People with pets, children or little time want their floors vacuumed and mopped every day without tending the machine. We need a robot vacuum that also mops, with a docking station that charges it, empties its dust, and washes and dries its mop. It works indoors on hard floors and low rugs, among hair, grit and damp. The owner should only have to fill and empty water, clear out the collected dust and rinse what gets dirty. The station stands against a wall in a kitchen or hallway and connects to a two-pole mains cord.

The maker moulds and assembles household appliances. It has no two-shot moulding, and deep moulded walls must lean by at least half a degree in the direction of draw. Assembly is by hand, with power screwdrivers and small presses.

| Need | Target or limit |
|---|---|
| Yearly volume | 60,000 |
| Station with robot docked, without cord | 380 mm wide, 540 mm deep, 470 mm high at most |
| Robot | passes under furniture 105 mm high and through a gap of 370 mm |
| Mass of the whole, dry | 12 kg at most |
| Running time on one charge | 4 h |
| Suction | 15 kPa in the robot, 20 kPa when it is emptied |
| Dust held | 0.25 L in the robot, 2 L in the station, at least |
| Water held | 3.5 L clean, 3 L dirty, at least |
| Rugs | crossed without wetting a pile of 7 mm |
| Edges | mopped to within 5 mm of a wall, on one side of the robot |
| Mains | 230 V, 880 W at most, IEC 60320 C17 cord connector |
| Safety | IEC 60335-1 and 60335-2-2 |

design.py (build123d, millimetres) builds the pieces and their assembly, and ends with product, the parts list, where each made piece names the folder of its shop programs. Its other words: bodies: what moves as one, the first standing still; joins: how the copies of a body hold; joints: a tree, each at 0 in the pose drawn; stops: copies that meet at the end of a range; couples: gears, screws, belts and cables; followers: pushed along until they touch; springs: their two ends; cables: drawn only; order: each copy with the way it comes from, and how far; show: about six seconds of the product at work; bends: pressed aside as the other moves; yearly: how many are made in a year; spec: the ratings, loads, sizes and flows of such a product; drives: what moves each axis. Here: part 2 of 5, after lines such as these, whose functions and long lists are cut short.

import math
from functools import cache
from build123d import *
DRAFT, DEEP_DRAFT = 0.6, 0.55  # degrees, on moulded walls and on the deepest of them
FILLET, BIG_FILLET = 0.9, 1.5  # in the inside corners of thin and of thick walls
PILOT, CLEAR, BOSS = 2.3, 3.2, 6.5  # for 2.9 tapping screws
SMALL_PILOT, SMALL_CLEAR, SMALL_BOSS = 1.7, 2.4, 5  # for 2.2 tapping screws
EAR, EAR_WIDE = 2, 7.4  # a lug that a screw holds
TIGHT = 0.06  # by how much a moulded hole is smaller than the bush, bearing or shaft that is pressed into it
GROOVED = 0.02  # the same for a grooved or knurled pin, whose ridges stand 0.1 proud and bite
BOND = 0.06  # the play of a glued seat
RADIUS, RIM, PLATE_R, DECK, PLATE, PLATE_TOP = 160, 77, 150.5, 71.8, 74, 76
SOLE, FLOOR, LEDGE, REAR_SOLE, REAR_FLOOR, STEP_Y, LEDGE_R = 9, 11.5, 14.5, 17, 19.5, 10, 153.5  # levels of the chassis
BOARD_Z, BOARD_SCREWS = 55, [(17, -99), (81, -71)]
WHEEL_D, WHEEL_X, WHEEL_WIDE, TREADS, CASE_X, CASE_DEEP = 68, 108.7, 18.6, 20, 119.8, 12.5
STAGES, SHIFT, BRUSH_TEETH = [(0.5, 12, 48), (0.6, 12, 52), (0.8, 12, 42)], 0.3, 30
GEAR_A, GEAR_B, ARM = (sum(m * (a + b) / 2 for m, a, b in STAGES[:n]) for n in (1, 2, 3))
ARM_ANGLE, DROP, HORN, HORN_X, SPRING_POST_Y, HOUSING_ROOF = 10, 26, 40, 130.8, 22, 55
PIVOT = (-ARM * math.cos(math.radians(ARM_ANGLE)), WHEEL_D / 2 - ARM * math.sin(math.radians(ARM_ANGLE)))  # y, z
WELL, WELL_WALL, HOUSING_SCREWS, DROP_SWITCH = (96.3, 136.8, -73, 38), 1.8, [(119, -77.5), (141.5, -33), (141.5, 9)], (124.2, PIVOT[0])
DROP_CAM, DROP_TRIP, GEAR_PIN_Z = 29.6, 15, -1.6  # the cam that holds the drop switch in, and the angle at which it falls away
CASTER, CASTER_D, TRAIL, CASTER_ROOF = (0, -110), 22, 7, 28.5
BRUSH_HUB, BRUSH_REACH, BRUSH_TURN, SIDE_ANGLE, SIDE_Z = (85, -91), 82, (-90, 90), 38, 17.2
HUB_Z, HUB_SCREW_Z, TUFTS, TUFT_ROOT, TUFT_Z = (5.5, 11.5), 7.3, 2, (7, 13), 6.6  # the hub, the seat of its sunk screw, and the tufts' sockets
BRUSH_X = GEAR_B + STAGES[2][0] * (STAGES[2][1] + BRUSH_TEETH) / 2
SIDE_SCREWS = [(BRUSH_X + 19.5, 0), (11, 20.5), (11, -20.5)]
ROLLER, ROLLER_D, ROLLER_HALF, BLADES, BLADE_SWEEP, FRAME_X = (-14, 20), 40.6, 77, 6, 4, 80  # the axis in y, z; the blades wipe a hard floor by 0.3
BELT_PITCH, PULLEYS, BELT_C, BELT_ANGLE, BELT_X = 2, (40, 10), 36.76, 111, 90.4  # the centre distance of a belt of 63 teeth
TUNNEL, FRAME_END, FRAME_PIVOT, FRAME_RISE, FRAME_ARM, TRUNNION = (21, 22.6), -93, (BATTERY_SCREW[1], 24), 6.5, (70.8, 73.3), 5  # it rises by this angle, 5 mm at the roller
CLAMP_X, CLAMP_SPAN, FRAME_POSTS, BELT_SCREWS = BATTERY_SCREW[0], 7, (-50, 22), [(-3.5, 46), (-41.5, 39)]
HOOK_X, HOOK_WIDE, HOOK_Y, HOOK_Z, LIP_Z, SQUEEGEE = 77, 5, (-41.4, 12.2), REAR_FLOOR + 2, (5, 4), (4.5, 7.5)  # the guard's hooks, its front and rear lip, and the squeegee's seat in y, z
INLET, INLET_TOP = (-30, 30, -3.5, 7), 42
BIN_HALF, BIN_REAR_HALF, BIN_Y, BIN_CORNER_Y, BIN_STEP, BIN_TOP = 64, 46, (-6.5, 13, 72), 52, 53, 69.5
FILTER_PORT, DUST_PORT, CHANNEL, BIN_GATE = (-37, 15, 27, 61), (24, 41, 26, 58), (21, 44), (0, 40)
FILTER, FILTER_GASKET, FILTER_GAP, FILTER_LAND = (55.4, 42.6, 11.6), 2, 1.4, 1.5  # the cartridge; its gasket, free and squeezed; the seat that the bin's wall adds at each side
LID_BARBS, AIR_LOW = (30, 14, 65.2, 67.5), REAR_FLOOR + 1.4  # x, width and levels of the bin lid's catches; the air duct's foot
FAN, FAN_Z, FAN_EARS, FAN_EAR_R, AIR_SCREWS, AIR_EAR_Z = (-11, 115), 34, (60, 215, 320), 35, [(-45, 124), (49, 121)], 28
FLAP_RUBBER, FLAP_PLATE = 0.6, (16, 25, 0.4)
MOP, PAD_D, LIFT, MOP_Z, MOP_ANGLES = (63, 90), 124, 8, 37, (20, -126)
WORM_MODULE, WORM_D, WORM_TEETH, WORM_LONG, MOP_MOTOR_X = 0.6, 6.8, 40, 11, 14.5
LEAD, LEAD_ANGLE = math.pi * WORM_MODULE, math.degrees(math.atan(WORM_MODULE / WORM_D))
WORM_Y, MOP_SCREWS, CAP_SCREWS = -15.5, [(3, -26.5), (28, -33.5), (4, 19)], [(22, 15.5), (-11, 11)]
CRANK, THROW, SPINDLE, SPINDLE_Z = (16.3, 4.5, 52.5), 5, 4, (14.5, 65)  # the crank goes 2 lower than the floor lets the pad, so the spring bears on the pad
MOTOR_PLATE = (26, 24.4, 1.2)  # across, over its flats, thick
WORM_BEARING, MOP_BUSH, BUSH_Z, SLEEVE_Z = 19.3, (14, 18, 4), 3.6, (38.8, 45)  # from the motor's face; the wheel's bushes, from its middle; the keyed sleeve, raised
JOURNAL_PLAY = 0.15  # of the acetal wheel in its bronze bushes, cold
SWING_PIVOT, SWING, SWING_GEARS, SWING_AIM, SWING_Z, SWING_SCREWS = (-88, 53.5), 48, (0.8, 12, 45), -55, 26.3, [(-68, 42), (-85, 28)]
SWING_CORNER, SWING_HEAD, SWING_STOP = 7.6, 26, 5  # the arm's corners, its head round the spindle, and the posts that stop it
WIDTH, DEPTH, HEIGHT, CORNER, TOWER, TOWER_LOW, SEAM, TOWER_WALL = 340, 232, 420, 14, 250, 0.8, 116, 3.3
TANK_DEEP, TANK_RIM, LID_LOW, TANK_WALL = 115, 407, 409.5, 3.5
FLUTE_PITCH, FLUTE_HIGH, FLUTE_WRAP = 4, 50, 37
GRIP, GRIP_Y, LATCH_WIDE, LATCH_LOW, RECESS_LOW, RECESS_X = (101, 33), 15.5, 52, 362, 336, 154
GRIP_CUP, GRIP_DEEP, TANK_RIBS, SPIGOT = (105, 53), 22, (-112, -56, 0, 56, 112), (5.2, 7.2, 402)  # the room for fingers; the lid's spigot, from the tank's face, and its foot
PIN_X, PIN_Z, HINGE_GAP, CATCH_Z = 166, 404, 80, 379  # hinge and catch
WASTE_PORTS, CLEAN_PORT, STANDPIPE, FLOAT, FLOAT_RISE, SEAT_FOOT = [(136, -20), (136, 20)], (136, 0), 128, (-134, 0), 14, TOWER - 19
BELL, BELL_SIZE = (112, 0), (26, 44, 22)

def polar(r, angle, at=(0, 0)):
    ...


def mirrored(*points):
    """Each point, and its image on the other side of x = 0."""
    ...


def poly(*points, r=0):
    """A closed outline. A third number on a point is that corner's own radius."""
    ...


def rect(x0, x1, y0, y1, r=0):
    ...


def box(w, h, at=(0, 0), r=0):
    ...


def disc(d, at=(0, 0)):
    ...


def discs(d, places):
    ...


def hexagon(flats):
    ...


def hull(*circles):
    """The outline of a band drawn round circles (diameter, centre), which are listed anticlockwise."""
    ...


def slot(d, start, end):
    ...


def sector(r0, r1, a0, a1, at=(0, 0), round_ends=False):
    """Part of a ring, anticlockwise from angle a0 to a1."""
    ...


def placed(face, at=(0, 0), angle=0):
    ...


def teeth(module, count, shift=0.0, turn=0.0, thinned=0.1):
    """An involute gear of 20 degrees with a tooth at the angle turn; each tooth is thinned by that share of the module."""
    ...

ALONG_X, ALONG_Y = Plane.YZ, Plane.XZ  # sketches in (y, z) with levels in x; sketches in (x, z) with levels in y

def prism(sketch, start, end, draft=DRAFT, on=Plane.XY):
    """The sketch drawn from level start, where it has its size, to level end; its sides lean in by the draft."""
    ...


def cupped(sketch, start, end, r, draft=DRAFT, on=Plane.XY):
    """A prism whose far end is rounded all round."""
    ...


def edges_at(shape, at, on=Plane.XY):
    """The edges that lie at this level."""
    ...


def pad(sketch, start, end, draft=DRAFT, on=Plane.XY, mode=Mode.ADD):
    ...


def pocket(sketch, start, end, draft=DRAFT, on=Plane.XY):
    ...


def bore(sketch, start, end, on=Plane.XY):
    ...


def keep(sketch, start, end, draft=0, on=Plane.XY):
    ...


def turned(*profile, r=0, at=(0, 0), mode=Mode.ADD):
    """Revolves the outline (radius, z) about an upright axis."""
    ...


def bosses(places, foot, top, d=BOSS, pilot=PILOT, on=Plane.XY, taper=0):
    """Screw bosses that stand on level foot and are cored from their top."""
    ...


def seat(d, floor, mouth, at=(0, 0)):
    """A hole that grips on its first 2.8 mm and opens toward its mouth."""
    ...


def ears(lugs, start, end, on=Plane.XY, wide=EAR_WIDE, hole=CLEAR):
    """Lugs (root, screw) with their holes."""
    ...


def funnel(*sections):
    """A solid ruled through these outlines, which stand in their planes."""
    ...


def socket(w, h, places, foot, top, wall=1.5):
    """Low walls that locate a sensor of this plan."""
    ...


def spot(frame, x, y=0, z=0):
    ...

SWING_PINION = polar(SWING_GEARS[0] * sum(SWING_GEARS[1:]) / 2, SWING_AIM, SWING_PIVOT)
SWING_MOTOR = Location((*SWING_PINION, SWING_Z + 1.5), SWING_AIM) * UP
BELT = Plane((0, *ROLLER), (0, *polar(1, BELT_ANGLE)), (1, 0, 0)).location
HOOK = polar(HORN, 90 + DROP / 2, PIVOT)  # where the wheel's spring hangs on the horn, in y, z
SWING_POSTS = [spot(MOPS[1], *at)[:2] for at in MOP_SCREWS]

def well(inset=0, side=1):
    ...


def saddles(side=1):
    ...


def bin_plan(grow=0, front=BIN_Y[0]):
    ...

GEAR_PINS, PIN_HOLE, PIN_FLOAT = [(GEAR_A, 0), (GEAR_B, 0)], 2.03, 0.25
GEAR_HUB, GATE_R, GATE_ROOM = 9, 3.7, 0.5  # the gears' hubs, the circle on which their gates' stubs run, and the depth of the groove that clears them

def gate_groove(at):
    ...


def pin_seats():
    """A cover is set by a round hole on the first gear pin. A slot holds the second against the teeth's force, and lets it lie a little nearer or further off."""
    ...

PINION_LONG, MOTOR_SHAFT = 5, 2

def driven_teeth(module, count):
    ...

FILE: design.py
def wheel_housing():
    arch = lambda inset: prism(disc(WHEEL_D + 6.2 - 2 * inset, (0, WHEEL_D / 2)), 90, 130, 0, ALONG_X)[0] & prism(rect(WELL[0] + inset, 121 - inset, WELL[2], WELL[3]), PIVOT[1], RIM)[0] & prism(well(-5), HOUSING_ROOF - 3, RIM, 0)[0]
    vault = arch(WELL_WALL).solid()
    reach = (HOUSING_ROOF + 2 - PIVOT[1]) * math.tan(math.radians(DROP / 2)) + 4 / math.cos(math.radians(DROP / 2))
    with BuildPart() as housing:
        pad(well(), PIVOT[1], HOUSING_ROOF + 2)
        add(arch(0))
        fillet(edges_at(housing, HOUSING_ROOF + 2).filter_by(lambda edge: WELL[0] + 2 < edge.center().X < 122 and abs(edge.center().Y) < WHEEL_D / 2), FILLET)
        pad(box(5, 13, (WELL[1], PIVOT[0])), PIVOT[1], PIVOT[1] + 6)
        ears([((min(x, WELL[1]), max(y, WELL[2])), (x, y)) for x, y in HOUSING_SCREWS], PIVOT[1], PIVOT[1] + EAR)
        pad(rect(HORN_X - 1.5, HORN_X + 1.5, SPRING_POST_Y, SPRING_POST_Y + 9), HOUSING_ROOF + 2, HOOK[1] + 4)  # spring post
        bore(box(2, 4, (SPRING_POST_Y + 3.5, HOOK[1] + 2)), HORN_X - 2, HORN_X + 2, ALONG_X)
        socket(5.8, 12.8, [DROP_SWITCH], HOUSING_ROOF + 1, HOUSING_ROOF + 4, 1.45)
        add(cupped(well(WELL_WALL), PIVOT[1], HOUSING_ROOF, 0.8), mode=Mode.SUBTRACT)
        add(vault.fillet(FILLET, vault.edges().filter_by(GeomType.LINE, reverse=True)), mode=Mode.SUBTRACT)
        bore([rect(HORN_X - 2, HORN_X + 2, PIVOT[0] - reach - 2, PIVOT[0] + reach), disc(3.4, DROP_SWITCH)], HOUSING_ROOF - 1, HOUSING_ROOF + 2)
        saddles()
    return housing.part


def make_left_wheel_housing():
    return wheel_housing()


def make_right_wheel_housing():
    return mirror(wheel_housing(), Plane.YZ)


def make_caster_yoke():
    axle = (TRAIL, CASTER_D / 2)
    with BuildPart() as yoke:
        pad(disc(42), CASTER_ROOF - 2.6, CASTER_ROOF - 0.5)
        pad(disc(14), CASTER_ROOF - 0.5, CASTER_ROOF)
        pad(disc(8), CASTER_ROOF, CASTER_ROOF + 9.2)
        pad(sector(19, 21, 180, 360), CASTER_ROOF - 2.6, SOLE)
        for side in (1, -1):
            fork = poly((-12, CASTER_ROOF - 2), (15, CASTER_ROOF - 2), (TRAIL + 4.5, axle[1] - 4.5, 3), (TRAIL - 5, axle[1] - 4.5, 3))
            add(prism(fork, 0, side * 20, 0, ALONG_X)[0] & prism(rect(side * 8.2, side * 12, -20, 20), CASTER_ROOF - 2, 0)[0])
        bore(disc(3 - GROOVED, axle), -13, 13, ALONG_X)
        bore(disc(PILOT), CASTER_ROOF + 9.2, CASTER_ROOF - 1)
    return yoke.part


def make_caster_roller():
    with BuildPart() as roller:
        turned((1.56, 0), (1.65, -8), (3.6, -8), (3.7, -1.2), (7.7, -1.2), (7.9, -8), (9.6, -8), (CASTER_D / 2, -2), (CASTER_D / 2, 2), (9.6, 8), (7.9, 8), (7.7, 1.2), (3.7, 1.2), (3.6, 8), (1.65, 8))
    return roller.part


# ---------------------------------------------------------------- side brushes

def side_plan(inset=0):
    return hull((29 - 2 * inset, (0, 0)), (37.2 - 2 * inset, (GEAR_B, 0)), (30.2 - 2 * inset, (BRUSH_X, 0)), (37.2 - 2 * inset, (GEAR_B, 0)))


def side_ears():
    return [((min(x, BRUSH_X + 14), math.copysign(min(abs(y), 15), y)), (x, y)) for x, y in SIDE_SCREWS]


def make_side_gear_case():
    with BuildPart() as case:
        pad(side_plan(), CASE_DEEP, 0)
        ears(side_ears(), CASE_DEEP - EAR, CASE_DEEP)
        pad(disc(12.5, (BRUSH_X, 0)), 0, HUB_Z[1] + 0.3 - SIDE_Z)
        pad(discs(5, GEAR_PINS), 0, GEAR_PIN_Z - 1.4)
        add(cupped(side_plan(1.8), CASE_DEEP, 2, FILLET), mode=Mode.SUBTRACT)
        bore(gate_groove(GEAR_PINS[0]), 2 - GATE_ROOM, 2)
        pocket(disc(8.2, (BRUSH_X, 0)), 2.1, HUB_Z[1] - SIDE_Z)
        bore(discs(2 - GROOVED, GEAR_PINS), GEAR_PIN_Z, 2)
    return case.part


def make_side_gear_cover():
    with BuildPart() as cover:
        pad(side_plan(), CASE_DEEP, CASE_DEEP + 2)
        ears(side_ears(), CASE_DEEP, CASE_DEEP + 2)
        pad((side_plan(2) - side_plan(3.1)) - rect(6, BRUSH_X + 3, -30, 30), CASE_DEEP, CASE_DEEP - 1.5)
        pad(sector(2.6, 4.6, -70, 70, (BRUSH_X, 0)), CASE_DEEP, 7.9)  # holds the last gear down
        pad([box(6, 2, (24, 0)), box(2, 6, (24, 0))], CASE_DEEP + 2, BOARD_Z - SIDE_Z)  # backs the main board where plugs are pushed in
        bore([disc(6.45), *discs(CLEAR, [(0, 8.5), (0, -8.5)])], CASE_DEEP, CASE_DEEP + 2)
        pin_seats()
    return cover.part


def make_brush_gear():
    with BuildPart() as gear:
        pad(driven_teeth(STAGES[2][0], BRUSH_TEETH), 2.5, 7.7, 0)
        pad(disc(11), 2.1, 2.5)
        pad(disc(8), 2.1, HUB_Z[1] - SIDE_Z)
        pad(box(5.4, 5.4), HUB_Z[1] - SIDE_Z, HUB_Z[1] - 3 - SIDE_Z, 0)
        bore(disc(18) - disc(10), 4.6, 7.7)
        pocket(disc(4.4), 7.7, 15.5 - SIDE_Z)
        bore(disc(SMALL_PILOT), HUB_Z[0] - SIDE_Z, 15.5 - SIDE_Z)
    return gear.part


def make_brush_hub():
    (low, top), (root, bend) = HUB_Z, TUFT_ROOT
    with BuildPart() as hub:
        turned((0, low), (bend - 4, low), (bend, TUFT_Z - 0.6), (bend, SOLE - 0.3), (5.5, SOLE - 0.3), (5.5, top), (0, top))
        bore([placed(rect(root, bend + 1, -2, 2), angle=360 / TUFTS * k) for k in range(TUFTS)], TUFT_Z, SOLE)
        bore(box(5.5, 5.5), top - 3, top)  # the square drives it, and the screw only holds it on
        bore(disc(4.6), low, HUB_SCREW_Z)
        bore(disc(SMALL_CLEAR), low, top)
    return hub.part


def make_bristle_tuft():
    root, bend = TUFT_ROOT
    with BuildPart() as tuft:
        pad(poly((root, TUFT_Z), (bend, TUFT_Z), (BRUSH_REACH, 0), (BRUSH_REACH, 1), (bend, TUFT_Z + 2), (root, TUFT_Z + 2)), -6, 6, 0, ALONG_Y)
        keep(poly((root, -2), (bend, -2), (BRUSH_REACH, -5), (BRUSH_REACH, 5), (bend, 2), (root, 2)), 0, SOLE)
    return tuft.part


# ---------------------------------------------------------------- roller

def tunnel(r):
    return disc(2 * r, ROLLER) + poly((ROLLER[0] - r - 0.25, 0), (ROLLER[0] + r + 0.25, 0), polar(r, 0.7, ROLLER), polar(r, 179.3, ROLLER))


def make_brush_frame():
    (y, z), (inner, outer), (rear, rear_z), (front, front_z) = ROLLER, TUNNEL, *BELT_SCREWS
    (pivot, pivot_z), (arm, face) = FRAME_PIVOT, FRAME_ARM
    room = (prism(tunnel(inner), -100, 100, 0, ALONG_X)[0] & prism(rect(-FRAME_X - 2, FRAME_X - 1.7, -60, 30), FLOOR, RIM)[0]).solid()
    with BuildPart() as frame:
        add(prism(tunnel(outer), -100, 100, 0, ALONG_X)[0] & prism(rect(-FRAME_X - 4, 90, -60, 30), FLOOR, RIM)[0])
        pad(rect(FRAME_END, 1 - FRAME_X, y - outer, y + outer, 2), FLOOR, FLOOR + 2)
        pad(rect(FRAME_END, 1 - FRAME_X, y - 9.3, y + 9.3), FLOOR, z + 9)
        pad(rect(INLET[0] - 1.8, INLET[1] + 1.8, INLET[2] - 1.8, INLET[3] + 1.6, 2.6), z, INLET_TOP)
        pad(rect(FRAME_X - 8.3, 90, rear - 3.3, rear + 3.3), 37, rear_z + 3.2)  # lug for the belt case
        keep(rect(-100, FRAME_X, -60, 30), FLOOR, RIM)
        for side, top in ((1, front_z + 3.6), (-1, 34)):
            web = poly((y - 15, FLOOR), (y - 24, FLOOR), (pivot + 8, pivot_z - 4.5), (pivot - 4, pivot_z - 4.5), (pivot - 4, pivot_z + 4.5), (front - 4, top), (front + 3.5, top), (y - 15, 33))
            add(prism(web, -100, 100, 0, ALONG_X)[0] & prism(rect(side * arm, side * face, -80, 0), FLOOR, RIM)[0])
            pad(disc(TRUNNION, FRAME_PIVOT), side * (face - 1), side * FRAME_X, on=ALONG_X)
            # the guard's hooks catch on a bar in front and in an eye behind; the eye lies on the chassis, as the lower stop
            pad(rect(HOOK_Y[0] - 2.1, HOOK_Y[0], HOOK_Z - 2.6, HOOK_Z), side * (face - 1), side * FRAME_X, on=ALONG_X)
            pad(rect(side * (HOOK_X - 4.8), side * (HOOK_X + 4.8), y + outer + 0.6, 17, 1) + rect(side * (HOOK_X - 4.8), side * (HOOK_X + 3), y + inner, 12), REAR_FLOOR, HOOK_Z)
            bore(rect(side * (HOOK_X - HOOK_WIDE / 2 - 0.2), side * (HOOK_X + HOOK_WIDE / 2 + 0.2), HOOK_Y[1] - 2.3, HOOK_Y[1] + 0.1), REAR_FLOOR, HOOK_Z)
        pad(disc(BOSS, BELT_SCREWS[1]), face - 1, FRAME_X, on=ALONG_X)
        add(room.fillet(FILLET, room.edges().filter_by(lambda edge: abs(edge.center().X) > ROLLER_HALF and edge.center().Z > FLOOR + 1)), mode=Mode.SUBTRACT)
        pocket(rect(*INLET, 1), z, INLET_TOP)
        pocket(rect(FRAME_END + 2, 3 - FRAME_X, y - 7.1, y + 7.1), z + 7, FLOOR, -DRAFT)
        bore(hull((11, ROLLER), (11.6, (y, 0))), FRAME_X - 3, FRAME_X, ALONG_X)
        bore(discs(PILOT, BELT_SCREWS), FRAME_X, FRAME_X - 10, ALONG_X)
    return frame.part


def make_frame_clamp():
    """Closes a trunnion's saddle."""
    screws = [(0, way * CLAMP_SPAN) for way in (1, -1)]
    with BuildPart() as clamp:
        pad(slot(EAR_WIDE, *screws), 0, EAR)
        add(prism(disc(TRUNNION + 3.4), -5, 5, 0, ALONG_X)[0] & prism(box(6.6, 20), 0, 5)[0])
        bore(disc(TRUNNION + 0.2), -5, 5, ALONG_X)
        bore(discs(CLEAR, screws), 0, EAR)
    return clamp.part


def make_brush_guard():
    (y, z), (front, rear), (seat_y, seat_z) = ROLLER, LIP_Z, SQUEEGEE
    outside = [(y - 24, FLOOR), (y - 23.9, SOLE), (y - 18, front), (y + 14.5, rear), (seat_y - 0.04, rear), (seat_y, seat_z), (y + 22.2, FLOOR - 1.5), (y + 22.4, FLOOR)]
    inside = [(y + 21, FLOOR), (y + 17, rear + 3.9), (y + 15.4, rear + 2), (y - 16.5, front + 2), (y - 21, FLOOR)]
    with BuildPart() as guard:
        pad(poly(*outside, *inside), FRAME_END, FRAME_X, 0, ALONG_X)
        for x in (FRAME_END + 1, FRAME_X - 1):
            add(prism(poly(*outside), -100, 100, 0, ALONG_X)[0] & prism(rect(x - 1, x + 1, -60, 30), FLOOR, 0, -DRAFT)[0])
        keep(rect(FRAME_END, FRAME_X, -60, 30), FLOOR, 0, DRAFT)
        bore(rect(-ROLLER_HALF - 0.5, ROLLER_HALF + 0.5, y - 16.5, y + 15.4, 2), 0, FLOOR)
        pad(rect(-84.8, -79, y - 6.5, y + 6.5) - rect(-83.3, -80.5, y - 5, y + 5), front + 1, z - 7)  # saddle under the end cap
        pad(rect(-88.8, -86.5, y - 6, y + 6), front + 1, z)  # keeps the roller in its socket
        for back, root, way in ((HOOK_Y[0] + 0.1, y - 22.5, -1), (HOOK_Y[1], y + 21.4, 1)):
            hook = poly((root, FLOOR), (root, FLOOR - 1.5), (back - way * 0.12, FLOOR - 1.5), (back, HOOK_Z - 0.2), (back + way * 0.75, HOOK_Z + 0.55), (back + way * 0.75, HOOK_Z + 0.9),
                        (back - way * 0.4, HOOK_Z + 3.3), (back - way * 1.2, HOOK_Z + 3.3), (back - way * 1.4, FLOOR))  # ramped both ways: it pulls off with 30 N
            add([prism(hook, -100, 100, 0, ALONG_X)[0] & prism(box(HOOK_WIDE, 14, (side * HOOK_X, back)), FLOOR - 1.5, RIM)[0] for side in (1, -1)])
    return guard.part


def make_squeegee():
    with BuildPart() as strip:  # shuts the mouth's rear edge, so air and grit come in from the front
        pad(box(2 * ROLLER_HALF + 2, SQUEEGEE[1] - 0.1), 0, 1)
    return strip.part


ROLLER_TUBE = (20, 1.5)


def make_roller_tube():
    with BuildPart() as tube:
        pad(disc(ROLLER_TUBE[0]) - disc(ROLLER_TUBE[0] - 2 * ROLLER_TUBE[1]), 2 - ROLLER_HALF, ROLLER_HALF - 2, 0)
    return tube.part


def make_roller_sleeve():
    """Rubber blades in a V."""
    half = ROLLER_HALF - 2
    vee = poly((BLADE_SWEEP - 0.9, -half), (BLADE_SWEEP + 0.9, -half), (0.9 - BLADE_SWEEP, 0), (BLADE_SWEEP + 0.9, half), (BLADE_SWEEP - 0.9, half), (-0.9 - BLADE_SWEEP, 0))
    blade = prism(vee, 8, ROLLER_D / 2 + 1, 0, ALONG_X)[0]
    with BuildPart() as sleeve:
        pad(disc(ROLLER_TUBE[0] + 3.6), -half, half, 0)
        with PolarLocations(0, BLADES):
            add(blade)
        keep(disc(ROLLER_D), -half, half)
        bore(disc(ROLLER_D + 1) - disc(ROLLER_D - 6), -3, 3)  # hair drops off at the apex
        bore(disc(ROLLER_TUBE[0]), -ROLLER_HALF, ROLLER_HALF)
    return sleeve.part


def roller_plug():
    pad(disc(26), -2, 0)
    pad(disc(ROLLER_TUBE[0] - 2 * ROLLER_TUBE[1] - 0.04) - disc(13.4), -2, -11)


def make_roller_drive_plug():
    with BuildPart() as plug:
        roller_plug()
        pad(disc(9), 0, 2.8)
        pad(box(4, 4), 2.8, 7.2)
    return plug.part


def make_roller_end_plug():
    with BuildPart() as plug:
        roller_plug()
        pad(disc(8), -2, -9)
        seat(4 + TIGHT - GROOVED, -7.5, 0)
    return plug.part


def make_roller_end_cap():
    with BuildPart() as cap:
        pad(box(14, 14, r=3), 1.2, 9.3)
        seat(9, 5.5, 1.2)  # seat of a 684 bearing
        bore(disc(6.5), 5.5, 7.4)
    return cap.part


def belt_plan(inset=0):
    return hull((31 - 2 * inset, (0, 0)), (27 - 2 * inset, (BELT_C, 0)))


def make_belt_case():
    """Drawn in the belt's frame: z runs along the roller."""
    lugs = [spot(BELT.inverse(), 0, *at)[:2] for at in BELT_SCREWS]
    with BuildPart() as case:
        pad(belt_plan(), FRAME_X + 14.4, FRAME_X, -DRAFT)
        ears([((x, y / 2), (x, y)) for x, y in lugs], FRAME_X, FRAME_X + EAR)
        add(cupped(belt_plan(1.5), FRAME_X + 14.4, FRAME_X + 2, FILLET), mode=Mode.SUBTRACT)
        pad(disc(20), FRAME_X + 2, FRAME_X + 6.2)
        fillet(edges_at(case, FRAME_X + 2).filter_by(lambda edge: (edge @ 0.5 - Vector(0, 0, FRAME_X + 2)).length < 10.1), FILLET)
        seat(16, FRAME_X + 1.2, FRAME_X + 6.2)  # seat of a 688 bearing
        bore([disc(13.5), disc(10.2, (BELT_C, 0)), *discs(2.7, [(BELT_C, 8), (BELT_C, -8)])], FRAME_X, FRAME_X + 2)  # face of a 385 motor
    return case.part


def make_belt_cover():
    with BuildPart() as cover:
        pad(belt_plan(), FRAME_X + 14.4, FRAME_X + 15.9)
        pad((belt_plan(1.5 - TIGHT / 2) - belt_plan(2.8)) & rect(8, 60, -20, 20), FRAME_X + 14.4, FRAME_X + 11.8)
        pad(disc(7), FRAME_X + 14.4, FRAME_X + 14)  # thrust pad for the pulley; the wheel's housing, 0.4 behind the cover, keeps both in
        pad(sector(12.9, 14, 100, 260), FRAME_X + 14.4, FRAME_X + 13.6)
    return cover.part


def pulley_plan(count):
    """GT2: the tips lie 0.254 inside the pitch line, and a groove faces away from the other pulley."""
    r = count * BELT_PITCH / 2 / math.pi - 0.254
    return disc(2 * r - 0.04) - [placed(slot(1.3, (r - 0.15, 0), (r + 1, 0)), angle=360 / count * k) for k in range(count)]


def make_roller_pulley():
    with BuildPart() as pulley:
        pad(pulley_plan(PULLEYS[0]), BELT_X - 3.4, BELT_X + 3.1, 0)
        pad(disc(10.4), FRAME_X + 6.2, BELT_X - 3.4)
        pad(disc(8.04), FRAME_X + 0.6, FRAME_X + 6.2, 0)
        pad(disc(8), BELT_X + 3.1, BELT_X + 3.5)
        bore(disc(20) - disc(8), BELT_X - 1, BELT_X + 3.1)
        pocket(disc(4), BELT_X + 3.5, BELT_X - 2.2)
        bore(box(4.1, 4.1), FRAME_X, FRAME_X + 6.5)
    return pulley.part


def make_motor_pulley():
    with BuildPart() as pulley:
        pad(pulley_plan(PULLEYS[1]), BELT_X - 3.3, BELT_X + 3.3, 0)
        pad(disc(9), BELT_X - 6, BELT_X - 3.3)
        bore(disc(2.26), BELT_X - 4, BELT_X + 3.3)
        bore(disc(3.2), BELT_X - 6, BELT_X - 4)
    return pulley.part


def make_roller_belt():
    r = [n * BELT_PITCH / 2 / math.pi for n in PULLEYS]
    band = lambda grow: hull((2 * (r[0] + grow), (0, 0)), (2 * (r[1] + grow), (BELT_C, 0)))
    with BuildPart() as belt:  # its teeth are left off
        pad(band(0.5) - band(-0.254), BELT_X - 3, BELT_X + 3, 0)
    return belt.part


# ---------------------------------------------------------------- bin and air ways

def filter_front(z):
    """Where the filter's front lies at this height, as it leans with the bin's rear wall."""
    return BIN_Y[2] - 1.8 - (BIN_TOP - z) * math.tan(math.radians(DRAFT)) - FILTER_GAP - FILTER[2]


def make_bin():
    lip = filter_front(REAR_FLOOR + 1.8)
    step = lambda wall: cupped(rect(-80, 80, -20, BIN_Y[1] + wall), REAR_FLOOR, BIN_STEP + wall, FILLET + wall)
    room = (prism(bin_plan(-1.8), BIN_TOP, REAR_FLOOR + 1.8)[0] - step(1.8)).solid()
    floor = room.faces().filter_by(lambda face: face.normal_at().Z < -0.5 or abs(face.center().X) < 1 and abs(face.center().Y - BIN_Y[1]) < 3)
    with BuildPart() as body:
        pad(bin_plan(), BIN_TOP, REAR_FLOOR)
        add(step(0), mode=Mode.SUBTRACT)
        add(room.fillet(FILLET, [edge for edge in floor.edges() if abs(edge.center().X) > 1 or not BIN_Y[1] - 3 < edge.center().Y < BIN_Y[1] + 3 or edge.center().Z < BIN_STEP - 5]), mode=Mode.SUBTRACT)
        bore(rect(*INLET, 1), BIN_STEP - 1, BIN_STEP + 3)
        for x, way in ((FILTER_PORT[0] - 2.1, -1), (FILTER_PORT[1] + 2.1, 1)):  # rails for the filter
            root = [(x, 71.2), (x + 3.7 * way, 71.2), (x + 3.7 * way, 69.75), (x + 2 * way, 69.75, FILLET)]
            pad(poly(*root, (x + 2 * way, lip - 2), (x - 2.5 * way, lip - 2), (x - 2.5 * way, lip), (x, lip)), REAR_FLOOR + 1, BIN_TOP - 6)
        bore(bin_ports() + catch_windows(), BIN_Y[2] - 2.6, BIN_Y[2] + 2, ALONG_Y)
        bore(catch_windows(), BIN_Y[0] - 2, BIN_Y[0] + 2.6, ALONG_Y)
    return body.part


def catch_windows():
    x, wide, low, high = LID_BARBS
    return [rect(side * x - wide / 2 - 0.3, side * x + wide / 2 + 0.3, low, high) for side in (1, -1)]


def bin_ports():
    return [rect(FILTER_PORT[0] + FILTER_LAND, FILTER_PORT[1] - FILTER_LAND, *FILTER_PORT[2:], 3), rect(DUST_PORT[0] + 2, DUST_PORT[1] - 2, DUST_PORT[2] + 2, DUST_PORT[3] - 8, 3)]


def make_bin_lid():
    with BuildPart() as lid:
        pad(bin_plan(), BIN_TOP, BIN_TOP + 2)
        pad(bin_plan(-1.85) - bin_plan(-3.3), BIN_TOP, BIN_TOP - 5)  # the spigot also shuts the catches' windows
        x, wide, low, high = LID_BARBS
        for y, way in ((BIN_Y[0] + 1.95, -1), (BIN_Y[2] - 1.95, 1)):
            barb = poly((y, low + 0.1), (y + way * 0.75, high - 0.9), (y + way * 0.75, high - 0.6), (y, high + 0.1))
            add([prism(barb, side * x - wide / 2, side * x + wide / 2, 0, ALONG_X)[0] for side in (1, -1)])
        grips = mirrored((22, 30))
        add([cupped(box(25.6, 17.6, at, 5.8), BIN_TOP, BIN_TOP - 10, FILLET + 1.8) for at in grips])
        fillet(edges_at(lid, BIN_TOP).filter_by(lambda edge: min(math.dist(tuple(edge @ 0.5)[:2], at) for at in grips) < 15), FILLET)
        add([cupped(box(22, 14, at, 4), BIN_TOP + 2, BIN_TOP - 8.2, FILLET) for at in grips], mode=Mode.SUBTRACT)
        pad(box(40, 1.6, (-11, 63.5)), BIN_TOP, 64.1)  # holds the filter down
        z = REAR_FLOOR + 1.8 + FILTER[1]
        y = filter_front(z)
        wedge = poly((y + 0.06, BIN_TOP), (y - 0.02, z - 2), (y - 1.2, z - 4.5), (y - 1.8, z - 4.5), (y - 1.9, BIN_TOP))  # presses the filter's top onto its gasket, as the rails do its foot
        add(prism(wedge, -BIN_HALF, BIN_HALF, 0, ALONG_X)[0] & prism(box(40, 10, (sum(FILTER_PORT[:2]) / 2, y)), BIN_TOP, z - 5)[0])
        fillet(edges_at(lid, BIN_TOP).filter_by(Axis.X).filter_by(lambda edge: y - 2 < (edge @ 0.5).Y < y + 1), FILLET)
    return lid.part


def make_filter_gasket():
    wide, high, _ = FILTER
    with BuildPart() as gasket:  # stuck to the cartridge's frame, and squeezed by 30% against the bin's wall
        pad(box(wide - 1.2, high - 2, r=1) - box(wide - 6.4, high - 7.6, r=1), 0, FILTER_GASKET)
    return gasket.part


def make_emptying_flap():
    with BuildPart() as flap:
        pad(box(FLAP_PLATE[0], DUST_PORT[3] - DUST_PORT[2] - 1, r=3), 0, FLAP_RUBBER)
    return flap.part


def make_flap_plate():
    with BuildPart() as plate:  # spans the port, so the fan can't draw the rubber in; the rubber above it is the hinge
        pad(box(*FLAP_PLATE[:2], r=3), 0, FLAP_PLATE[2])
    return plate.part


def make_bin_gasket():
    with BuildPart() as gasket:
        pad(rect(FILTER_PORT[0] - 4, CHANNEL[1], DUST_PORT[2] - 4, FILTER_PORT[3] + 4, 3) - rect(*FILTER_PORT, 3) - rect(*DUST_PORT, 3), 0, 3)
    return gasket.part


def inlet_folds(wall):
    """The inside of the bellows, or with its wall the outside."""
    high = BIN_STEP + 0.4 - INLET_TOP
    return funnel(*[Pos(0, 0, INLET_TOP + high * k / 4) * rect(INLET[0] - g, INLET[1] + g, INLET[2] - g, INLET[3] + g, 1 + g) for k in range(5) for g in [0.3 + wall + 1.7 * (k % 2)]])


def make_inlet_bellows():
    with BuildPart() as bellows:  # glued to the frame; it presses under the bin, and folds as the frame rises
        add(inlet_folds(1))
        add(inlet_folds(0), mode=Mode.SUBTRACT)
    return bellows.part


AIR_FACE = BIN_Y[2] + 1.5


def air_ears():
    return [((-38, 120), AIR_SCREWS[0]), ((CHANNEL[1], AIR_SCREWS[1][1]), AIR_SCREWS[1])]


def make_air_duct():
    """Two passages that a foam sheet closes from below: filter to fan, and bin to the rear port."""
    plenum = lambda inset, front=AIR_FACE: rect(FILTER_PORT[0] - 4 + inset, CHANNEL[0] - 1 - inset, front + inset, FAN[1]) + disc(61 - 2 * inset, FAN)
    riser = lambda inset, r=0: rect(FILTER_PORT[0] - 4 + inset, CHANNEL[0] + 1 - 1.6 * inset, AIR_FACE + inset, 84 - inset, r)
    channel = lambda inset: rect(CHANNEL[0] + inset, CHANNEL[1] - inset, AIR_FACE + inset, 170)
    posts = [polar(FAN_EAR_R, a, FAN) for a in FAN_EARS]
    with BuildPart() as duct:
        pad(plenum(0), AIR_LOW, FAN_Z - 2)
        pad([riser(0), channel(0) & disc(310.6)], AIR_LOW, FILTER_PORT[3] + 5)
        fillet(edges_at(duct, FAN_Z - 2).sort_by(Axis.Y)[0], FILLET)
        pad([slot(2, polar(FAN_EAR_R - 6, a, FAN), at) for a, at in zip(FAN_EARS, posts)], AIR_LOW, FAN_Z - 2)
        bosses(posts, AIR_LOW, FAN_Z + 6, 6.2)
        pocket(discs(3.4, posts), AIR_LOW, FAN_Z - 6)
        ears(air_ears(), AIR_EAR_Z, AIR_EAR_Z + EAR)
        add(cupped(plenum(2, AIR_FACE + 3), AIR_LOW, FAN_Z - 4, FILLET), mode=Mode.SUBTRACT)
        for way in (riser(2, BIG_FILLET), channel(2)):
            add(cupped(way, AIR_LOW, FILTER_PORT[3] + 3, FILLET), mode=Mode.SUBTRACT)
        bore(disc(28, FAN), FAN_Z - 5, FAN_Z)
        bore([rect(*FILTER_PORT, 3), rect(*DUST_PORT, 3)], AIR_FACE - 1, AIR_FACE + 3, ALONG_Y)
    return duct.part


def make_floor_gasket():
    with BuildPart() as gasket:  # the air duct's walls sink 0.6 into it
        pad(poly((-41.4, AIR_FACE), (44.5, AIR_FACE), (44.5, 148.6), (20.5, 153.7), (-25, 146), (-41.4, 128), r=1), 0, 2)
    return gasket.part


def make_fan_seat():
    with BuildPart() as seat:
        pad(disc(48) - disc(28), 0, 3)
    return seat.part


# ---------------------------------------------------------------- mop drives

def trough(d, start, end, way):
    """Half a cylinder on the worm's axis, below it (way -1) or above (1), with drafted ends."""
    return prism(disc(d, (WORM_Y, MOP_Z)), start - 1, end + 1, 0, ALONG_X)[0] & prism(rect(start, end, -50, 50), MOP_Z, MOP_Z + way * 20)[0]

def mop_half(way):
    nose = MOP_MOTOR_X - WORM_BEARING - 5.2  # tapered, so that it clears the shell when the mop is swung out
    revolve(Pos(0, WORM_Y, MOP_Z) * poly((nose, 0), (nose, 2), (nose + 3.7, 6.8), (MOP_MOTOR_X, 6.8), (MOP_MOTOR_X, 0)), Axis((0, WORM_Y, MOP_Z), (way, 0, 0)), 180)
    add(trough(28.4, MOP_MOTOR_X - 6.3, 38, way))
    pad(disc(30.2), MOP_Z, MOP_Z + way * 6)
    ears([((MOP_SCREWS[0][0], -21), MOP_SCREWS[0]), ((MOP_SCREWS[1][0], -29), MOP_SCREWS[1]), ((3, 14), MOP_SCREWS[2])], MOP_Z, MOP_Z + way * EAR)


def mop_room(way):
    pocket([disc(27), rect(11, MOP_MOTOR_X + 0.15, -6, -2.3), rect(-6.8, 0, -13.3, -10)], MOP_Z, MOP_Z + way * 4)  # the wheel's room opens to the motor's plate and to the worm's bearing
    across, flats, thick = MOTOR_PLATE
    groove = trough(across + 0.1, MOP_MOTOR_X - thick - 0.15, MOP_MOTOR_X + 0.15, way) & prism(rect(-50, 50, -50, 50), MOP_Z, MOP_Z + way * (flats + 0.06) / 2, 0)[0]
    bearing = MOP_MOTOR_X - WORM_BEARING  # a 692 bearing lies between two shoulders, and takes the worm's thrust both ways
    add([trough(6, bearing - 3.04, bearing + 0.04, way), trough(4.8, bearing - 3.8, 0, way)], mode=Mode.SUBTRACT)
    add([trough(9.6, bearing + 0.8, MOP_MOTOR_X - 2, way), trough(23.4, MOP_MOTOR_X - 4.4, 20, way), groove, trough(24.46, MOP_MOTOR_X - 1, 50, way)], mode=Mode.SUBTRACT)


def make_motor_plate():
    """Lies in a groove of both halves, and takes the motor's torque."""
    across, flats, thick = MOTOR_PLATE
    with BuildPart() as plate:
        pad(disc(across) & box(across + 1, flats), 0, thick)
        bore([disc(6.5), *discs(CLEAR, [(0, 8.5), (0, -8.5)])], 0, thick)  # face of a 370 motor
    return plate.part


def make_mop_case():
    with BuildPart() as case:
        mop_half(-1)
        pad(disc(MOP_BUSH[1] + 4), MOP_Z - 6, 25.6)
        pad(disc(16), 25.6, 22.6)
        mop_room(-1)
        turned((0, 27), (MOP_BUSH[0] / 2 + 0.3, 27), (MOP_BUSH[0] / 2 + 0.5, MOP_Z - 7), (0, MOP_Z - 7), mode=Mode.SUBTRACT)
        bore(disc(9), 27, 22)
        seat(MOP_BUSH[1], MOP_Z - BUSH_Z - MOP_BUSH[2], MOP_Z - 4)
        bore(disc(12 - TIGHT), 22, 25.6)  # lip seal
    return case.part


def crank_stop():
    """The crank runs against one of these at each dead centre, where the controller zeroes its count."""
    x, y, _ = CRANK
    return rect(x - 6, x - 3, y + 2.55, y + 6.5)


def make_mop_cover():
    x, y, z = CRANK
    with BuildPart() as cover:
        mop_half(1)
        pad(disc(MOP_BUSH[1] + 4), MOP_Z + 6, MOP_Z + BUSH_Z + MOP_BUSH[2])
        pad(crank_stop(), z - THROW, MOP_Z, -DRAFT)
        pad(rect(x - 1.5, x + 25, y - 7.8, y + 7.8), z, MOP_Z, -DRAFT)  # cradle of the lift motor
        bosses(CAP_SCREWS, MOP_Z, z, SMALL_BOSS, SMALL_PILOT)
        pad(box(1.8, 2.4, (CAP_SCREWS[0][0], y + 8.2)), MOP_Z, z)
        add(cupped(rect(x + 0.6, x + 23.2, y - 6, y + 6, 1.2), MOP_Z, z - 6.8, FILLET), mode=Mode.SUBTRACT)
        pocket(rect(x, x + 24.05, y - 6, y + 6), z - 5, z, -DRAFT)
        bore(rect(x + 23, x + 26, y - 2.8, y + 2.8) + rect(x - 2, x + 1, y - 3, y + 3), z - 2.8, z)
        mop_room(1)
        seat(MOP_BUSH[1], MOP_Z + BUSH_Z + MOP_BUSH[2], MOP_Z + 4)
    return cover.part


def make_lift_cap():
    x, y, z = CRANK
    with BuildPart() as cap:
        pad(disc(23), z, z + 18.3)
        pad(rect(1.2, x + 22, y - 10.2, y + 7.8), z, z + 10.2)
        ears([((CAP_SCREWS[0][0], y + 7), CAP_SCREWS[0]), ((-7, 7), CAP_SCREWS[1])], z, z + EAR, wide=6, hole=SMALL_CLEAR)
        bore(rect(x + 1.5, x + 23, y - 11, y + 9), z + 7, z + 11)
        pocket(disc(19), z, z + 16.3)
        pocket(rect(3, x - 0.3, y - 8.2, y + 5.8), z, z + 8.2)
        pocket(rect(x - 1, x + 23, y - 6, y + 6), z + 5, z, -DRAFT)
        pad(crank_stop(), z + THROW, z + 8.2, -DRAFT)
        pad(disc(10.2) - disc(7.4), z + 16.3, z + 14.5)  # spring seat
    return cap.part


def make_worm():
    flank = math.tan(math.radians(20))
    gap = lambda r: LEAD / 4 + 0.02 + (r - WORM_D / 2) * flank
    tip, root = WORM_D / 2 + WORM_MODULE, WORM_D / 2 - 1.25 * WORM_MODULE
    section = Plane.XZ * poly((root, -gap(root)), (tip + 0.1, -gap(tip + 0.1)), (tip + 0.1, gap(tip + 0.1)), (root, gap(root)))
    groove = Solid.sweep(section, Wire([Edge.make_helix(LEAD, LEAD, root)]), is_frenet=True)
    with BuildPart() as worm:
        add(Rot(0, 0, 45) * prism(disc(2 * tip), -WORM_LONG / 2, WORM_LONG / 2, 0)[0])
        for k in range(-4, 4):
            add(Pos(0, 0, k * LEAD) * groove, mode=Mode.SUBTRACT)
        bore(disc(MOTOR_SHAFT), -WORM_LONG, WORM_LONG)
    return worm.part


WORM_WHEEL_WIDE = 5.4


def keyed(play=0):
    """Four keys at a radius of 5: their friction takes two thirds of the pad's load at most, so it follows the floor as it turns."""
    return disc(8.1 + 0.8 * play) + box(11.3 + play, 1.9 + play) + box(1.9 + play, 11.3 + play)


KEYWAY_Z = (BUSH_Z + MOP_BUSH[2] + 0.3, SLEEVE_Z[0] - 2 * THROW - 0.1 - MOP_Z)


def worm_wheel_hub():
    top, floor = KEYWAY_Z
    for way, journal in ((-1, 1.2 - floor), (1, top)):
        bore(disc(20), way * 1.1, way * 4)
        pad(disc(MOP_BUSH[0] + 1.6), 0, way * (BUSH_Z - 0.1))
        pad(disc(MOP_BUSH[0] - JOURNAL_PLAY), way * (BUSH_Z - 0.1), way * journal, DEEP_DRAFT)
    pad(disc(7.1), floor - 1.2, 23 - MOP_Z, DEEP_DRAFT)
    pocket(keyed(0.5), top, floor, DEEP_DRAFT)
    pocket(hexagon(SPINDLE + 0.25), floor, -15, -DEEP_DRAFT)  # only guides the spindle


def make_worm_wheel():
    module = WORM_MODULE / math.cos(math.radians(LEAD_ANGLE))
    twist = math.degrees(WORM_WHEEL_WIDE * math.tan(math.radians(LEAD_ANGLE)) / (module * WORM_TEETH / 2))
    with BuildPart() as wheel:
        add(Solid.extrude_linear_with_rotation(Pos(0, 0, -WORM_WHEEL_WIDE / 2) * teeth(module, WORM_TEETH, 0, -twist / 2, 0.2), (0, 0, -WORM_WHEEL_WIDE / 2), (0, 0, WORM_WHEEL_WIDE), twist))
        worm_wheel_hub()
    return wheel.part


def make_mop_spindle():
    with BuildPart() as spindle:
        pad(hexagon(SPINDLE), *SPINDLE_Z, 0)
    return spindle.part


def make_key_sleeve():
    with BuildPart() as sleeve:
        pad(keyed(), SLEEVE_Z[1], SLEEVE_Z[0])
        pocket(hexagon(SPINDLE + BOND), SLEEVE_Z[1], SLEEVE_Z[0], -DRAFT)
    return sleeve.part


COLLAR_Z = CRANK[2] + THROW + 2


def make_lift_collar():
    with BuildPart() as collar:
        pad(disc(17), COLLAR_Z, COLLAR_Z + 2)
        pad(disc(9), COLLAR_Z + 2, SPINDLE_Z[1] + 1.3)
        pocket(hexagon(SPINDLE + BOND), SPINDLE_Z[1], COLLAR_Z, -DRAFT)  # blind: the spring's thrust goes into the spindle's end
    return collar.part


def d_shaft(tight=0):
    return disc(3 - tight) - rect(-2, 2, 1 - tight / 2, 2)  # the N20 gearmotor's shaft


def make_lift_crank():
    with BuildPart() as crank:
        pad(hull((6.6, (0, 0)), (5, (0, THROW))), 2, 7)
        pad(disc(4, (0, THROW)), 7, 12.3, 0)
        bore(d_shaft(TIGHT), 2, 7)
    return crank.part


def make_mop_plate():
    with BuildPart() as plate:
        turned((0, LIFT + 2), (13.5, LIFT + 2), (14, LIFT + 4), (PAD_D / 2 - 2, LIFT + 4), (PAD_D / 2 - 2, LIFT + 5.8), (12.3, LIFT + 5.8), (11.8, LIFT + 4), (5.4, LIFT + 4), (5.3, 21.5), (0, 21.5))
        pad([placed(rect(5, PAD_D / 2 - 6, -0.6, 0.6), angle=60 * k) for k in range(6)], LIFT + 4, LIFT + 7)
        bore(hexagon(SPINDLE + 0.1), SPINDLE_Z[0], 22)
        bore(disc(6 + BOND), LIFT + 2, SPINDLE_Z[0])  # magnet
    return plate.part


PAD_LAYERS = (2.5, 0.7, 0.8)  # microfibre, the loops that are sewn to its back with an overlocked edge, and the hooks on the plate


def make_mop_pad():
    with BuildPart() as cloth:
        pad(disc(PAD_D) - disc(30), 0, PAD_LAYERS[0])
    return cloth.part


def make_swing_arm():
    module, _, count = SWING_GEARS
    posts, low = SWING_POSTS, REAR_FLOOR + 0.2
    wedge = poly((0, 0), polar(30, SWING_AIM - 7 * 360 / count), polar(30, SWING_AIM + 360 / count))
    with BuildPart() as arm:
        pad(hull((16, SWING_PIVOT), (SWING_CORNER, posts[2]), (SWING_HEAD, (-MOP[0], MOP[1])), (SWING_CORNER, posts[0]), (SWING_CORNER, posts[1])), low, low + 2.6)
        pad(placed(teeth(module, count, -SHIFT, SWING_AIM + 180 / count, 0.2) & wedge, SWING_PIVOT), low, low + 5, 0)
        pad(disc(12, SWING_PIVOT), low, 29)
        bosses(posts, low + 2, MOP_Z - EAR, taper=DRAFT)
        pocket(disc(8.2, SWING_PIVOT), low, 29)
        bore(disc(13, (-MOP[0], MOP[1])), low, 30)
    return arm.part


def make_swing_pinion():
    with BuildPart() as pinion:
        pad(teeth(*SWING_GEARS[:2], SHIFT), 3, 7.9, 0)
        bore(d_shaft(TIGHT), 3, 8)
    return pinion.part


def make_swing_bracket():
    with BuildPart() as bracket:
        pad(disc(17, SWING_PINION) + [slot(6.4, SWING_PINION, at) for at in SWING_SCREWS], SWING_Z, SWING_Z + 1.5)
        bore([disc(4.2, SWING_PINION), *discs(1.8, [spot(SWING_MOTOR, x)[:2] for x in (4.5, -4.5)]), *discs(SMALL_CLEAR, SWING_SCREWS)], SWING_Z, SWING_Z + 1.5)  # face of an N20 gearmotor
    return bracket.part


def board_outline():
    half = [(66, -128), (94, -108), (94, -50), (68, -50), (68, -82), (64, -86)]
    return half + [(-x, y) for x, y in half[::-1]]


def make_main_board():
    with BuildPart() as board:
        pad(poly(*board_outline()), 0, 1.6)
        bore(discs(CLEAR, mirrored(*BOARD_SCREWS)), 0, 1.6)
    return board.part


# ---------------------------------------------------------------- station: tanks

def lean(high):
    return high * math.tan(math.radians(DEEP_DRAFT))


def flutes(half, front, corner, foot, base, top, tilt):
    """V grooves along the front, round both corners and a little way down the sides. The face has this half width,
    front and corner radius at level foot, and leans out by tilt degrees as it rises."""
    straight, quarter = half - corner, math.pi * corner / 2
    groove = Rot(tilt, 0, 0) * prism(poly((0, 0.8), (-2.1, -0.4), (2.1, -0.4)), base - foot, top - foot, 0)[0]
    out = []
    for k in range(int((straight + quarter + FLUTE_WRAP - corner) / FLUTE_PITCH)):
        s = (k + 0.5) * FLUTE_PITCH
        angle = min(max(s - straight, 0) / quarter, 1) * 90
        x, y = polar(corner, angle - 90, (min(s, straight), front + corner + max(s - straight - quarter, 0)))
        out += [Location((side * x, y, foot), side * angle) * groove for side in (1, -1)]
    return out


def rim_plan(inset):
    """The tank's mouth, set in at the hinge and at the latch."""
    x, y, gap, recess, tight = WIDTH / 2 - inset, TANK_DEEP / 2 - inset, LATCH_WIDE / 2 + 2.5 + inset, RECESS_X - inset, max(6.5 - inset, 0.6)
    half = [(recess, gap, 2 + inset), (x, gap, tight), (x, y, CORNER - inset), (-recess, y, tight)]
    return poly(*half, *[(p, -q, r) for p, q, r in half[::-1]])


def shelf(drop=0):
    """All above the sloping floor of the latch's recess, in x and z."""
    return poly((WIDTH / 2 + 2, RECESS_LOW - 2 - drop), (WIDTH / 2 + 2, HEIGHT), (RECESS_X - 5, HEIGHT), (RECESS_X - 5, RECESS_LOW + 21 - drop))


def tank(ports):
    half = LATCH_WIDE / 2 + 2.5
    shell = prism(box(WIDTH, TANK_DEEP, r=CORNER), TANK_RIM, TOWER, DEEP_DRAFT)[0]
    add(shell.chamfer(1.2, None, shell.edges().group_by(Axis.Z)[0]))
    pocket(rect(-WIDTH, -RECESS_X, -HINGE_GAP / 2, HINGE_GAP / 2, 2), TANK_RIM, TOWER, -DEEP_DRAFT)
    recess = (prism(rect(RECESS_X - 4, WIDTH, -half, half), TANK_RIM, TOWER, -DEEP_DRAFT)[0] & prism(shelf(), -40, 40, 0, ALONG_Y)[0]).solid()
    recess = recess.fillet(3, [edge for edge in recess.edges() if 0.3 < abs((edge % 0).Z) < 0.9])
    add(recess & prism(rect(RECESS_X, WIDTH, -half, half, 2), TANK_RIM, TOWER, -DEEP_DRAFT)[0], mode=Mode.SUBTRACT)
    add(cupped(rim_plan(TANK_WALL), TANK_RIM, TOWER + TANK_WALL, 1.3, DEEP_DRAFT), mode=Mode.SUBTRACT)
    y = TANK_DEEP / 2 - TANK_WALL  # ribs bear on the lid's spigot, so suction can't draw the long walls in
    pad([poly((x - 1.9, side * (y + 0.2)), (x, side * (TANK_DEEP / 2 - SPIGOT[0] - 0.3), 0.9), (x + 1.9, side * (y + 0.2))) for x in TANK_RIBS for side in (1, -1)], TANK_RIM - 1.5, TOWER + 2, -DEEP_DRAFT)
    for side in (1, -1):  # the two corners beside the hinge are cored from both ends
        corner = poly((1.2 - RECESS_X, side * (HINGE_GAP / 2 + 3.5)), (1.2 - RECESS_X, side * (TANK_DEEP / 2 - 3.5)), (3.5 - WIDTH / 2, side * (TANK_DEEP / 2 - 3.5), 9.2), (3.5 - WIDTH / 2, side * (HINGE_GAP / 2 + 3.5)), r=1.2)
        pocket(corner, TANK_RIM, TOWER + 80, DEEP_DRAFT)
        pocket(corner, TOWER, TOWER + 77, DEEP_DRAFT)
    add(prism(rect(RECESS_X - 1.6, WIDTH / 2 - 3.9, -half - 1.4, half + 1.4, 2), TOWER, RECESS_LOW + 20, DEEP_DRAFT)[0] - prism(shelf(4), -40, 40, 0, ALONG_Y)[0], mode=Mode.SUBTRACT)
    pad(poly((RECESS_X - 1, CATCH_Z), (PIN_X + 1, CATCH_Z), (PIN_X + 1, CATCH_Z + 2), (RECESS_X - 1, CATCH_Z + 4.5)), -14, 14, 0, ALONG_Y)  # it reaches past the latch's pin, so a pull draws the latch shut
    pad(poly((RECESS_X - 1, RECESS_LOW + 14), (WIDTH / 2 - 2, RECESS_LOW), (RECESS_X - 1, LATCH_LOW)), half - 6, half - 3.5, 0, ALONG_Y)
    pad(poly((RECESS_X - 1, RECESS_LOW + 14), (WIDTH / 2 - 2, RECESS_LOW), (RECESS_X - 1, LATCH_LOW)), 6 - half, 3.5 - half, 0, ALONG_Y)
    # three fingers hold the hinge pin from below and above in turn
    pad(rect(-PIN_X - 3, 1.5 - RECESS_X, -7.5, 7.5), TANK_RIM, PIN_Z - 3, 0)
    for y0, y1, open_to in ((-7.5, -2.5, TANK_RIM), (-2.5, 2.5, PIN_Z - 4), (2.5, 7.5, TANK_RIM)):
        bore(slot(2 - GROOVED, (-PIN_X, PIN_Z), (-PIN_X, open_to)), y0, y1, ALONG_Y)
    # standpipes
    floor, foot = TOWER + TANK_WALL, 9 - lean(TANK_WALL - 1)
    for at in ports:
        turned((0, floor - 1), (foot + 2, floor - 1), (foot + 2, floor), (foot, floor, BIG_FILLET), (9 - lean(STANDPIPE - 1), TOWER + STANDPIPE), (0, TOWER + STANDPIPE), at=at)
    pocket(discs(14, ports), TOWER, TOWER + STANDPIPE, DEEP_DRAFT)


def make_waste_tank():
    with BuildPart() as body:
        tank(WASTE_PORTS)
        foot = lean(TANK_RIM - TOWER)
        add(flutes(WIDTH / 2 - foot, foot - TANK_DEEP / 2, CORNER - foot, TOWER, TOWER - 1, TOWER + FLUTE_HIGH + 1, DEEP_DRAFT), mode=Mode.SUBTRACT)
    return body.part


FLOAT_TOP, BELL_TOP = TOWER + TANK_WALL + 12 + FLOAT_RISE, TOWER + STANDPIPE - FLOAT_RISE


def make_clean_tank():
    with BuildPart() as body:
        tank([CLEAN_PORT])
        bore(box(8, 4, (TANK_WALL / 2 - RECESS_X, 22)), TANK_RIM - 1.5, TANK_RIM)  # a vent under the seal lets air in as the water goes
        pad(disc(7, FLOAT), FLOAT_TOP, TOWER + 1, -DRAFT)  # the float's post
        bore(disc(PILOT, FLOAT), FLOAT_TOP, TOWER + 19)
    return body.part


def make_waste_float():
    """An air bell that slides on both standpipes. Its stem holds a magnet on the floor, over the Hall switch, until the tank is full."""
    wide, long, high = BELL_SIZE
    with BuildPart() as bell:
        pad(box(wide, long, BELL, 5), BELL_TOP, BELL_TOP - high)
        pad([disc(20.5, (x, y)) + box(10, 8, (x - 11, y * 0.8)) for x, y in WASTE_PORTS], BELL_TOP - 2, BELL_TOP)
        add(cupped(box(wide - 3.4, long - 3.4, BELL, 3.3), BELL_TOP - high, BELL_TOP - 2, FILLET), mode=Mode.SUBTRACT)
        pad(box(10, 3.3, BELL) + box(3.3, 10, BELL), BELL_TOP - 2, TOWER + TANK_WALL + 2, DEEP_DRAFT)
        bore(discs(17, WASTE_PORTS), BELL_TOP - 2, BELL_TOP)
    return bell.part


def grip_plan(grow=0):
    return box(GRIP_CUP[0] + 2 * grow, GRIP_CUP[1] + 2 * grow, (0, GRIP_Y), 6 + grow)


def make_grip_cup():
    with BuildPart() as cup:  # wider than the lid's opening, so fingers hook 10 under it
        add(cupped(grip_plan(2.5), HEIGHT - 3.5, HEIGHT - GRIP_DEEP - 2.5, BIG_FILLET + 2.5))
        add(cupped(grip_plan(), HEIGHT - 3.5, HEIGHT - GRIP_DEEP, BIG_FILLET), mode=Mode.SUBTRACT)
    return cup.part


def make_tank_lid():
    with BuildPart() as lid:
        pad(box(WIDTH, TANK_DEEP, r=CORNER), LID_LOW, HEIGHT)
        fillet(lid.edges().group_by(Axis.Z)[-1], 0.8)
        pocket(box(WIDTH - 4.4, TANK_DEEP - 4.4, r=CORNER - 2.2), LID_LOW, HEIGHT - 3.5)
        pad(rim_plan(0.5) - rim_plan(SPIGOT[1]), HEIGHT - 3.5, LID_LOW)
        pocket(rim_plan(SPIGOT[0] - 2) - rim_plan(SPIGOT[0]), LID_LOW, HEIGHT - 4)  # the seal's groove
        face, back, foot = (TANK_DEEP / 2 - SPIGOT[0], TANK_DEEP / 2 - SPIGOT[1] + 0.1, SPIGOT[2])
        for side in (1, -1):
            section = poly(*[(side * y, z) for y, z in ((face, LID_LOW), (face - 0.06, foot + 2), (face - 1, foot), (back + 0.1, foot), (back, LID_LOW))])
            add(prism(section, -WIDTH, WIDTH, 0, ALONG_X)[0] & prism(box(2 * TANK_RIBS[-1] + 24, WIDTH), LID_LOW, foot)[0])
        bore(box(*GRIP, (0, GRIP_Y), 4), HEIGHT - 1, HEIGHT - 3.5)
        bore(box(GRIP[0] + 2, GRIP[1] + 2, (0, GRIP_Y), 5), HEIGHT, HEIGHT - 1)
        pad(grip_plan(4.1) - grip_plan(2.5 + BOND), HEIGHT - 3.5, HEIGHT - 5.5)  # seat of the grip's cup
        pad([rect(side * 59, side * 149, y - 0.8, y + 0.8) for side in (1, -1) for y in (-22, 22)], HEIGHT - 3.5, LID_LOW + 2)  # ribs
        for side in (1, -1):
            lug = poly((side * (PIN_X - 7.2), HEIGHT - 2), (side * (PIN_X - 7), PIN_Z + 2), (side * (PIN_X - 2), PIN_Z - 2.5), (side * (PIN_X + 2.5), PIN_Z - 2.5, 2.4), (side * (PIN_X + 2.5), PIN_Z + 1.2), (side * (PIN_X - 0.5), PIN_Z + 3.2),
                       (side * (PIN_X - 0.5), LID_LOW), (side * (PIN_X + 2.5), LID_LOW), (side * (PIN_X + 2.5), HEIGHT - 2))
            for y in (-13, 7.8):
                add(prism(lug, -20, 20, 0, ALONG_Y)[0] & prism(rect(-WIDTH, WIDTH, y, y + 5.2), HEIGHT - 2, PIN_Z - 3)[0])
        bore(discs(2.15, mirrored((PIN_X, PIN_Z))), -14, 14, ALONG_Y)
    return lid.part


LIP = TANK_RIM - 0.6


def under_lip():
    return prism(rim_plan(2.6), LIP, LID_LOW, 41)[0]


def make_lid_seal():
    """A tongue for the lid's groove, and a lip that the tank's rim bends outward by a fifth of its height, 0.4 short of the light strip."""
    with BuildPart() as seal:
        pad(rim_plan(1.8), LIP, LID_LOW, 21.5)
        add(under_lip(), mode=Mode.SUBTRACT)
        pad(rim_plan(SPIGOT[0] - 2.1) - rim_plan(SPIGOT[0]), LID_LOW, HEIGHT - 5.5, 0)
    return seal.part


def make_tank_latch():
    face = PIN_X + 4.6
    with BuildPart() as latch:
        pad((disc(9.2, (PIN_X, PIN_Z)) - disc(5.9, (PIN_X, PIN_Z))) & poly((PIN_X, PIN_Z), (face + 1, PIN_Z), polar(9, 42, (PIN_X, PIN_Z))), -LATCH_WIDE / 2, LATCH_WIDE / 2, 0, ALONG_Y)
        pad(poly((-LATCH_WIDE / 2, PIN_Z), (-LATCH_WIDE / 2, LATCH_LOW, 7), (LATCH_WIDE / 2, LATCH_LOW, 7), (LATCH_WIDE / 2, PIN_Z)), face - 1.65, face, 0, ALONG_X)
        pad(rect(-7.5, 7.5, PIN_Z - 2.8, PIN_Z + 2.2), face - 1.4, PIN_X - 2.6, on=ALONG_X)
        pad(box(24, 2.6, (0, CATCH_Z - 1.3)), face - 1, PIN_X - 3, on=ALONG_X)  # hook, with a lead-in that draws the lid down
        bore(poly((PIN_X - 3.5, CATCH_Z - 1.7), (PIN_X + 0.3, CATCH_Z + 0.5), (PIN_X - 3.5, CATCH_Z + 0.5)), -13, 13, ALONG_Y)
        pad([box(1.4, 34, (y, PIN_Z - 21)) for y in (-17, 17)] + [box(34, 1.4, (0, PIN_Z - 5.2))], face - 1, face - 4.5, on=ALONG_X)  # ribs
        gusset = prism(poly((face - 1, PIN_Z - 2), (PIN_X - 2, PIN_Z - 2), (PIN_X - 2, PIN_Z - 6), (face - 1, CATCH_Z + 4)), -8, 8, 0, ALONG_Y)[0]
        add([gusset & prism(box(1.4, 30, (y, PIN_Z - 12)), face - 1, PIN_X - 3, on=ALONG_X)[0] for y in (-6.5, 0, 6.5)])
        bore(disc(2 - GROOVED, (PIN_X, PIN_Z)), -8, 8, ALONG_Y)
    return latch.part


STRIP_LONG, STRIP_SECTION = 304, (1, 2.2)


def make_light_strip():
    with BuildPart() as strip:
        pad(box(*STRIP_SECTION), -STRIP_LONG / 2, STRIP_LONG / 2, 0, ALONG_X)
    return strip.part


def make_tank_seat():
    """A grommet in the tower's roof, with a bead that the tank's standpipe squeezes by a sixth."""
    with BuildPart() as seat:
        turned((3, SEAT_FOOT - TOWER), (4.6, SEAT_FOOT - TOWER), (4.6, -8.5), (7.7, -4.9), (7.7, -4.2), (6.97, -4.2), (6.97, -1.5), (8.9, -1.5), (8.9, 0), (6.9, 0), (6.9, 3), (7.45, 4.2), (7.45, 5.4), (6, 9), (4.5, 9), (4.5, 1), (3, -1.5))
    return seat.part


# ---------------------------------------------------------------- station: tower

def tower_port_places():
    return [(x, y + TANK_DEEP / 2) for x, y in WASTE_PORTS], [(CLEAN_PORT[0], CLEAN_PORT[1] + DEPTH - TANK_DEEP / 2)]


def port_holes(k):
    places = tower_port_places()[k]
    return prism(discs(14, places), TOWER - 6, TOWER, 0) + prism(discs(18, places), TOWER - 1.5, TOWER)


def gate_relief(k):
    """Room for the gate mark under the front or the rear tank."""
    return disc(14, (0, (TANK_DEEP / 2, DEPTH - TANK_DEEP / 2)[k]))
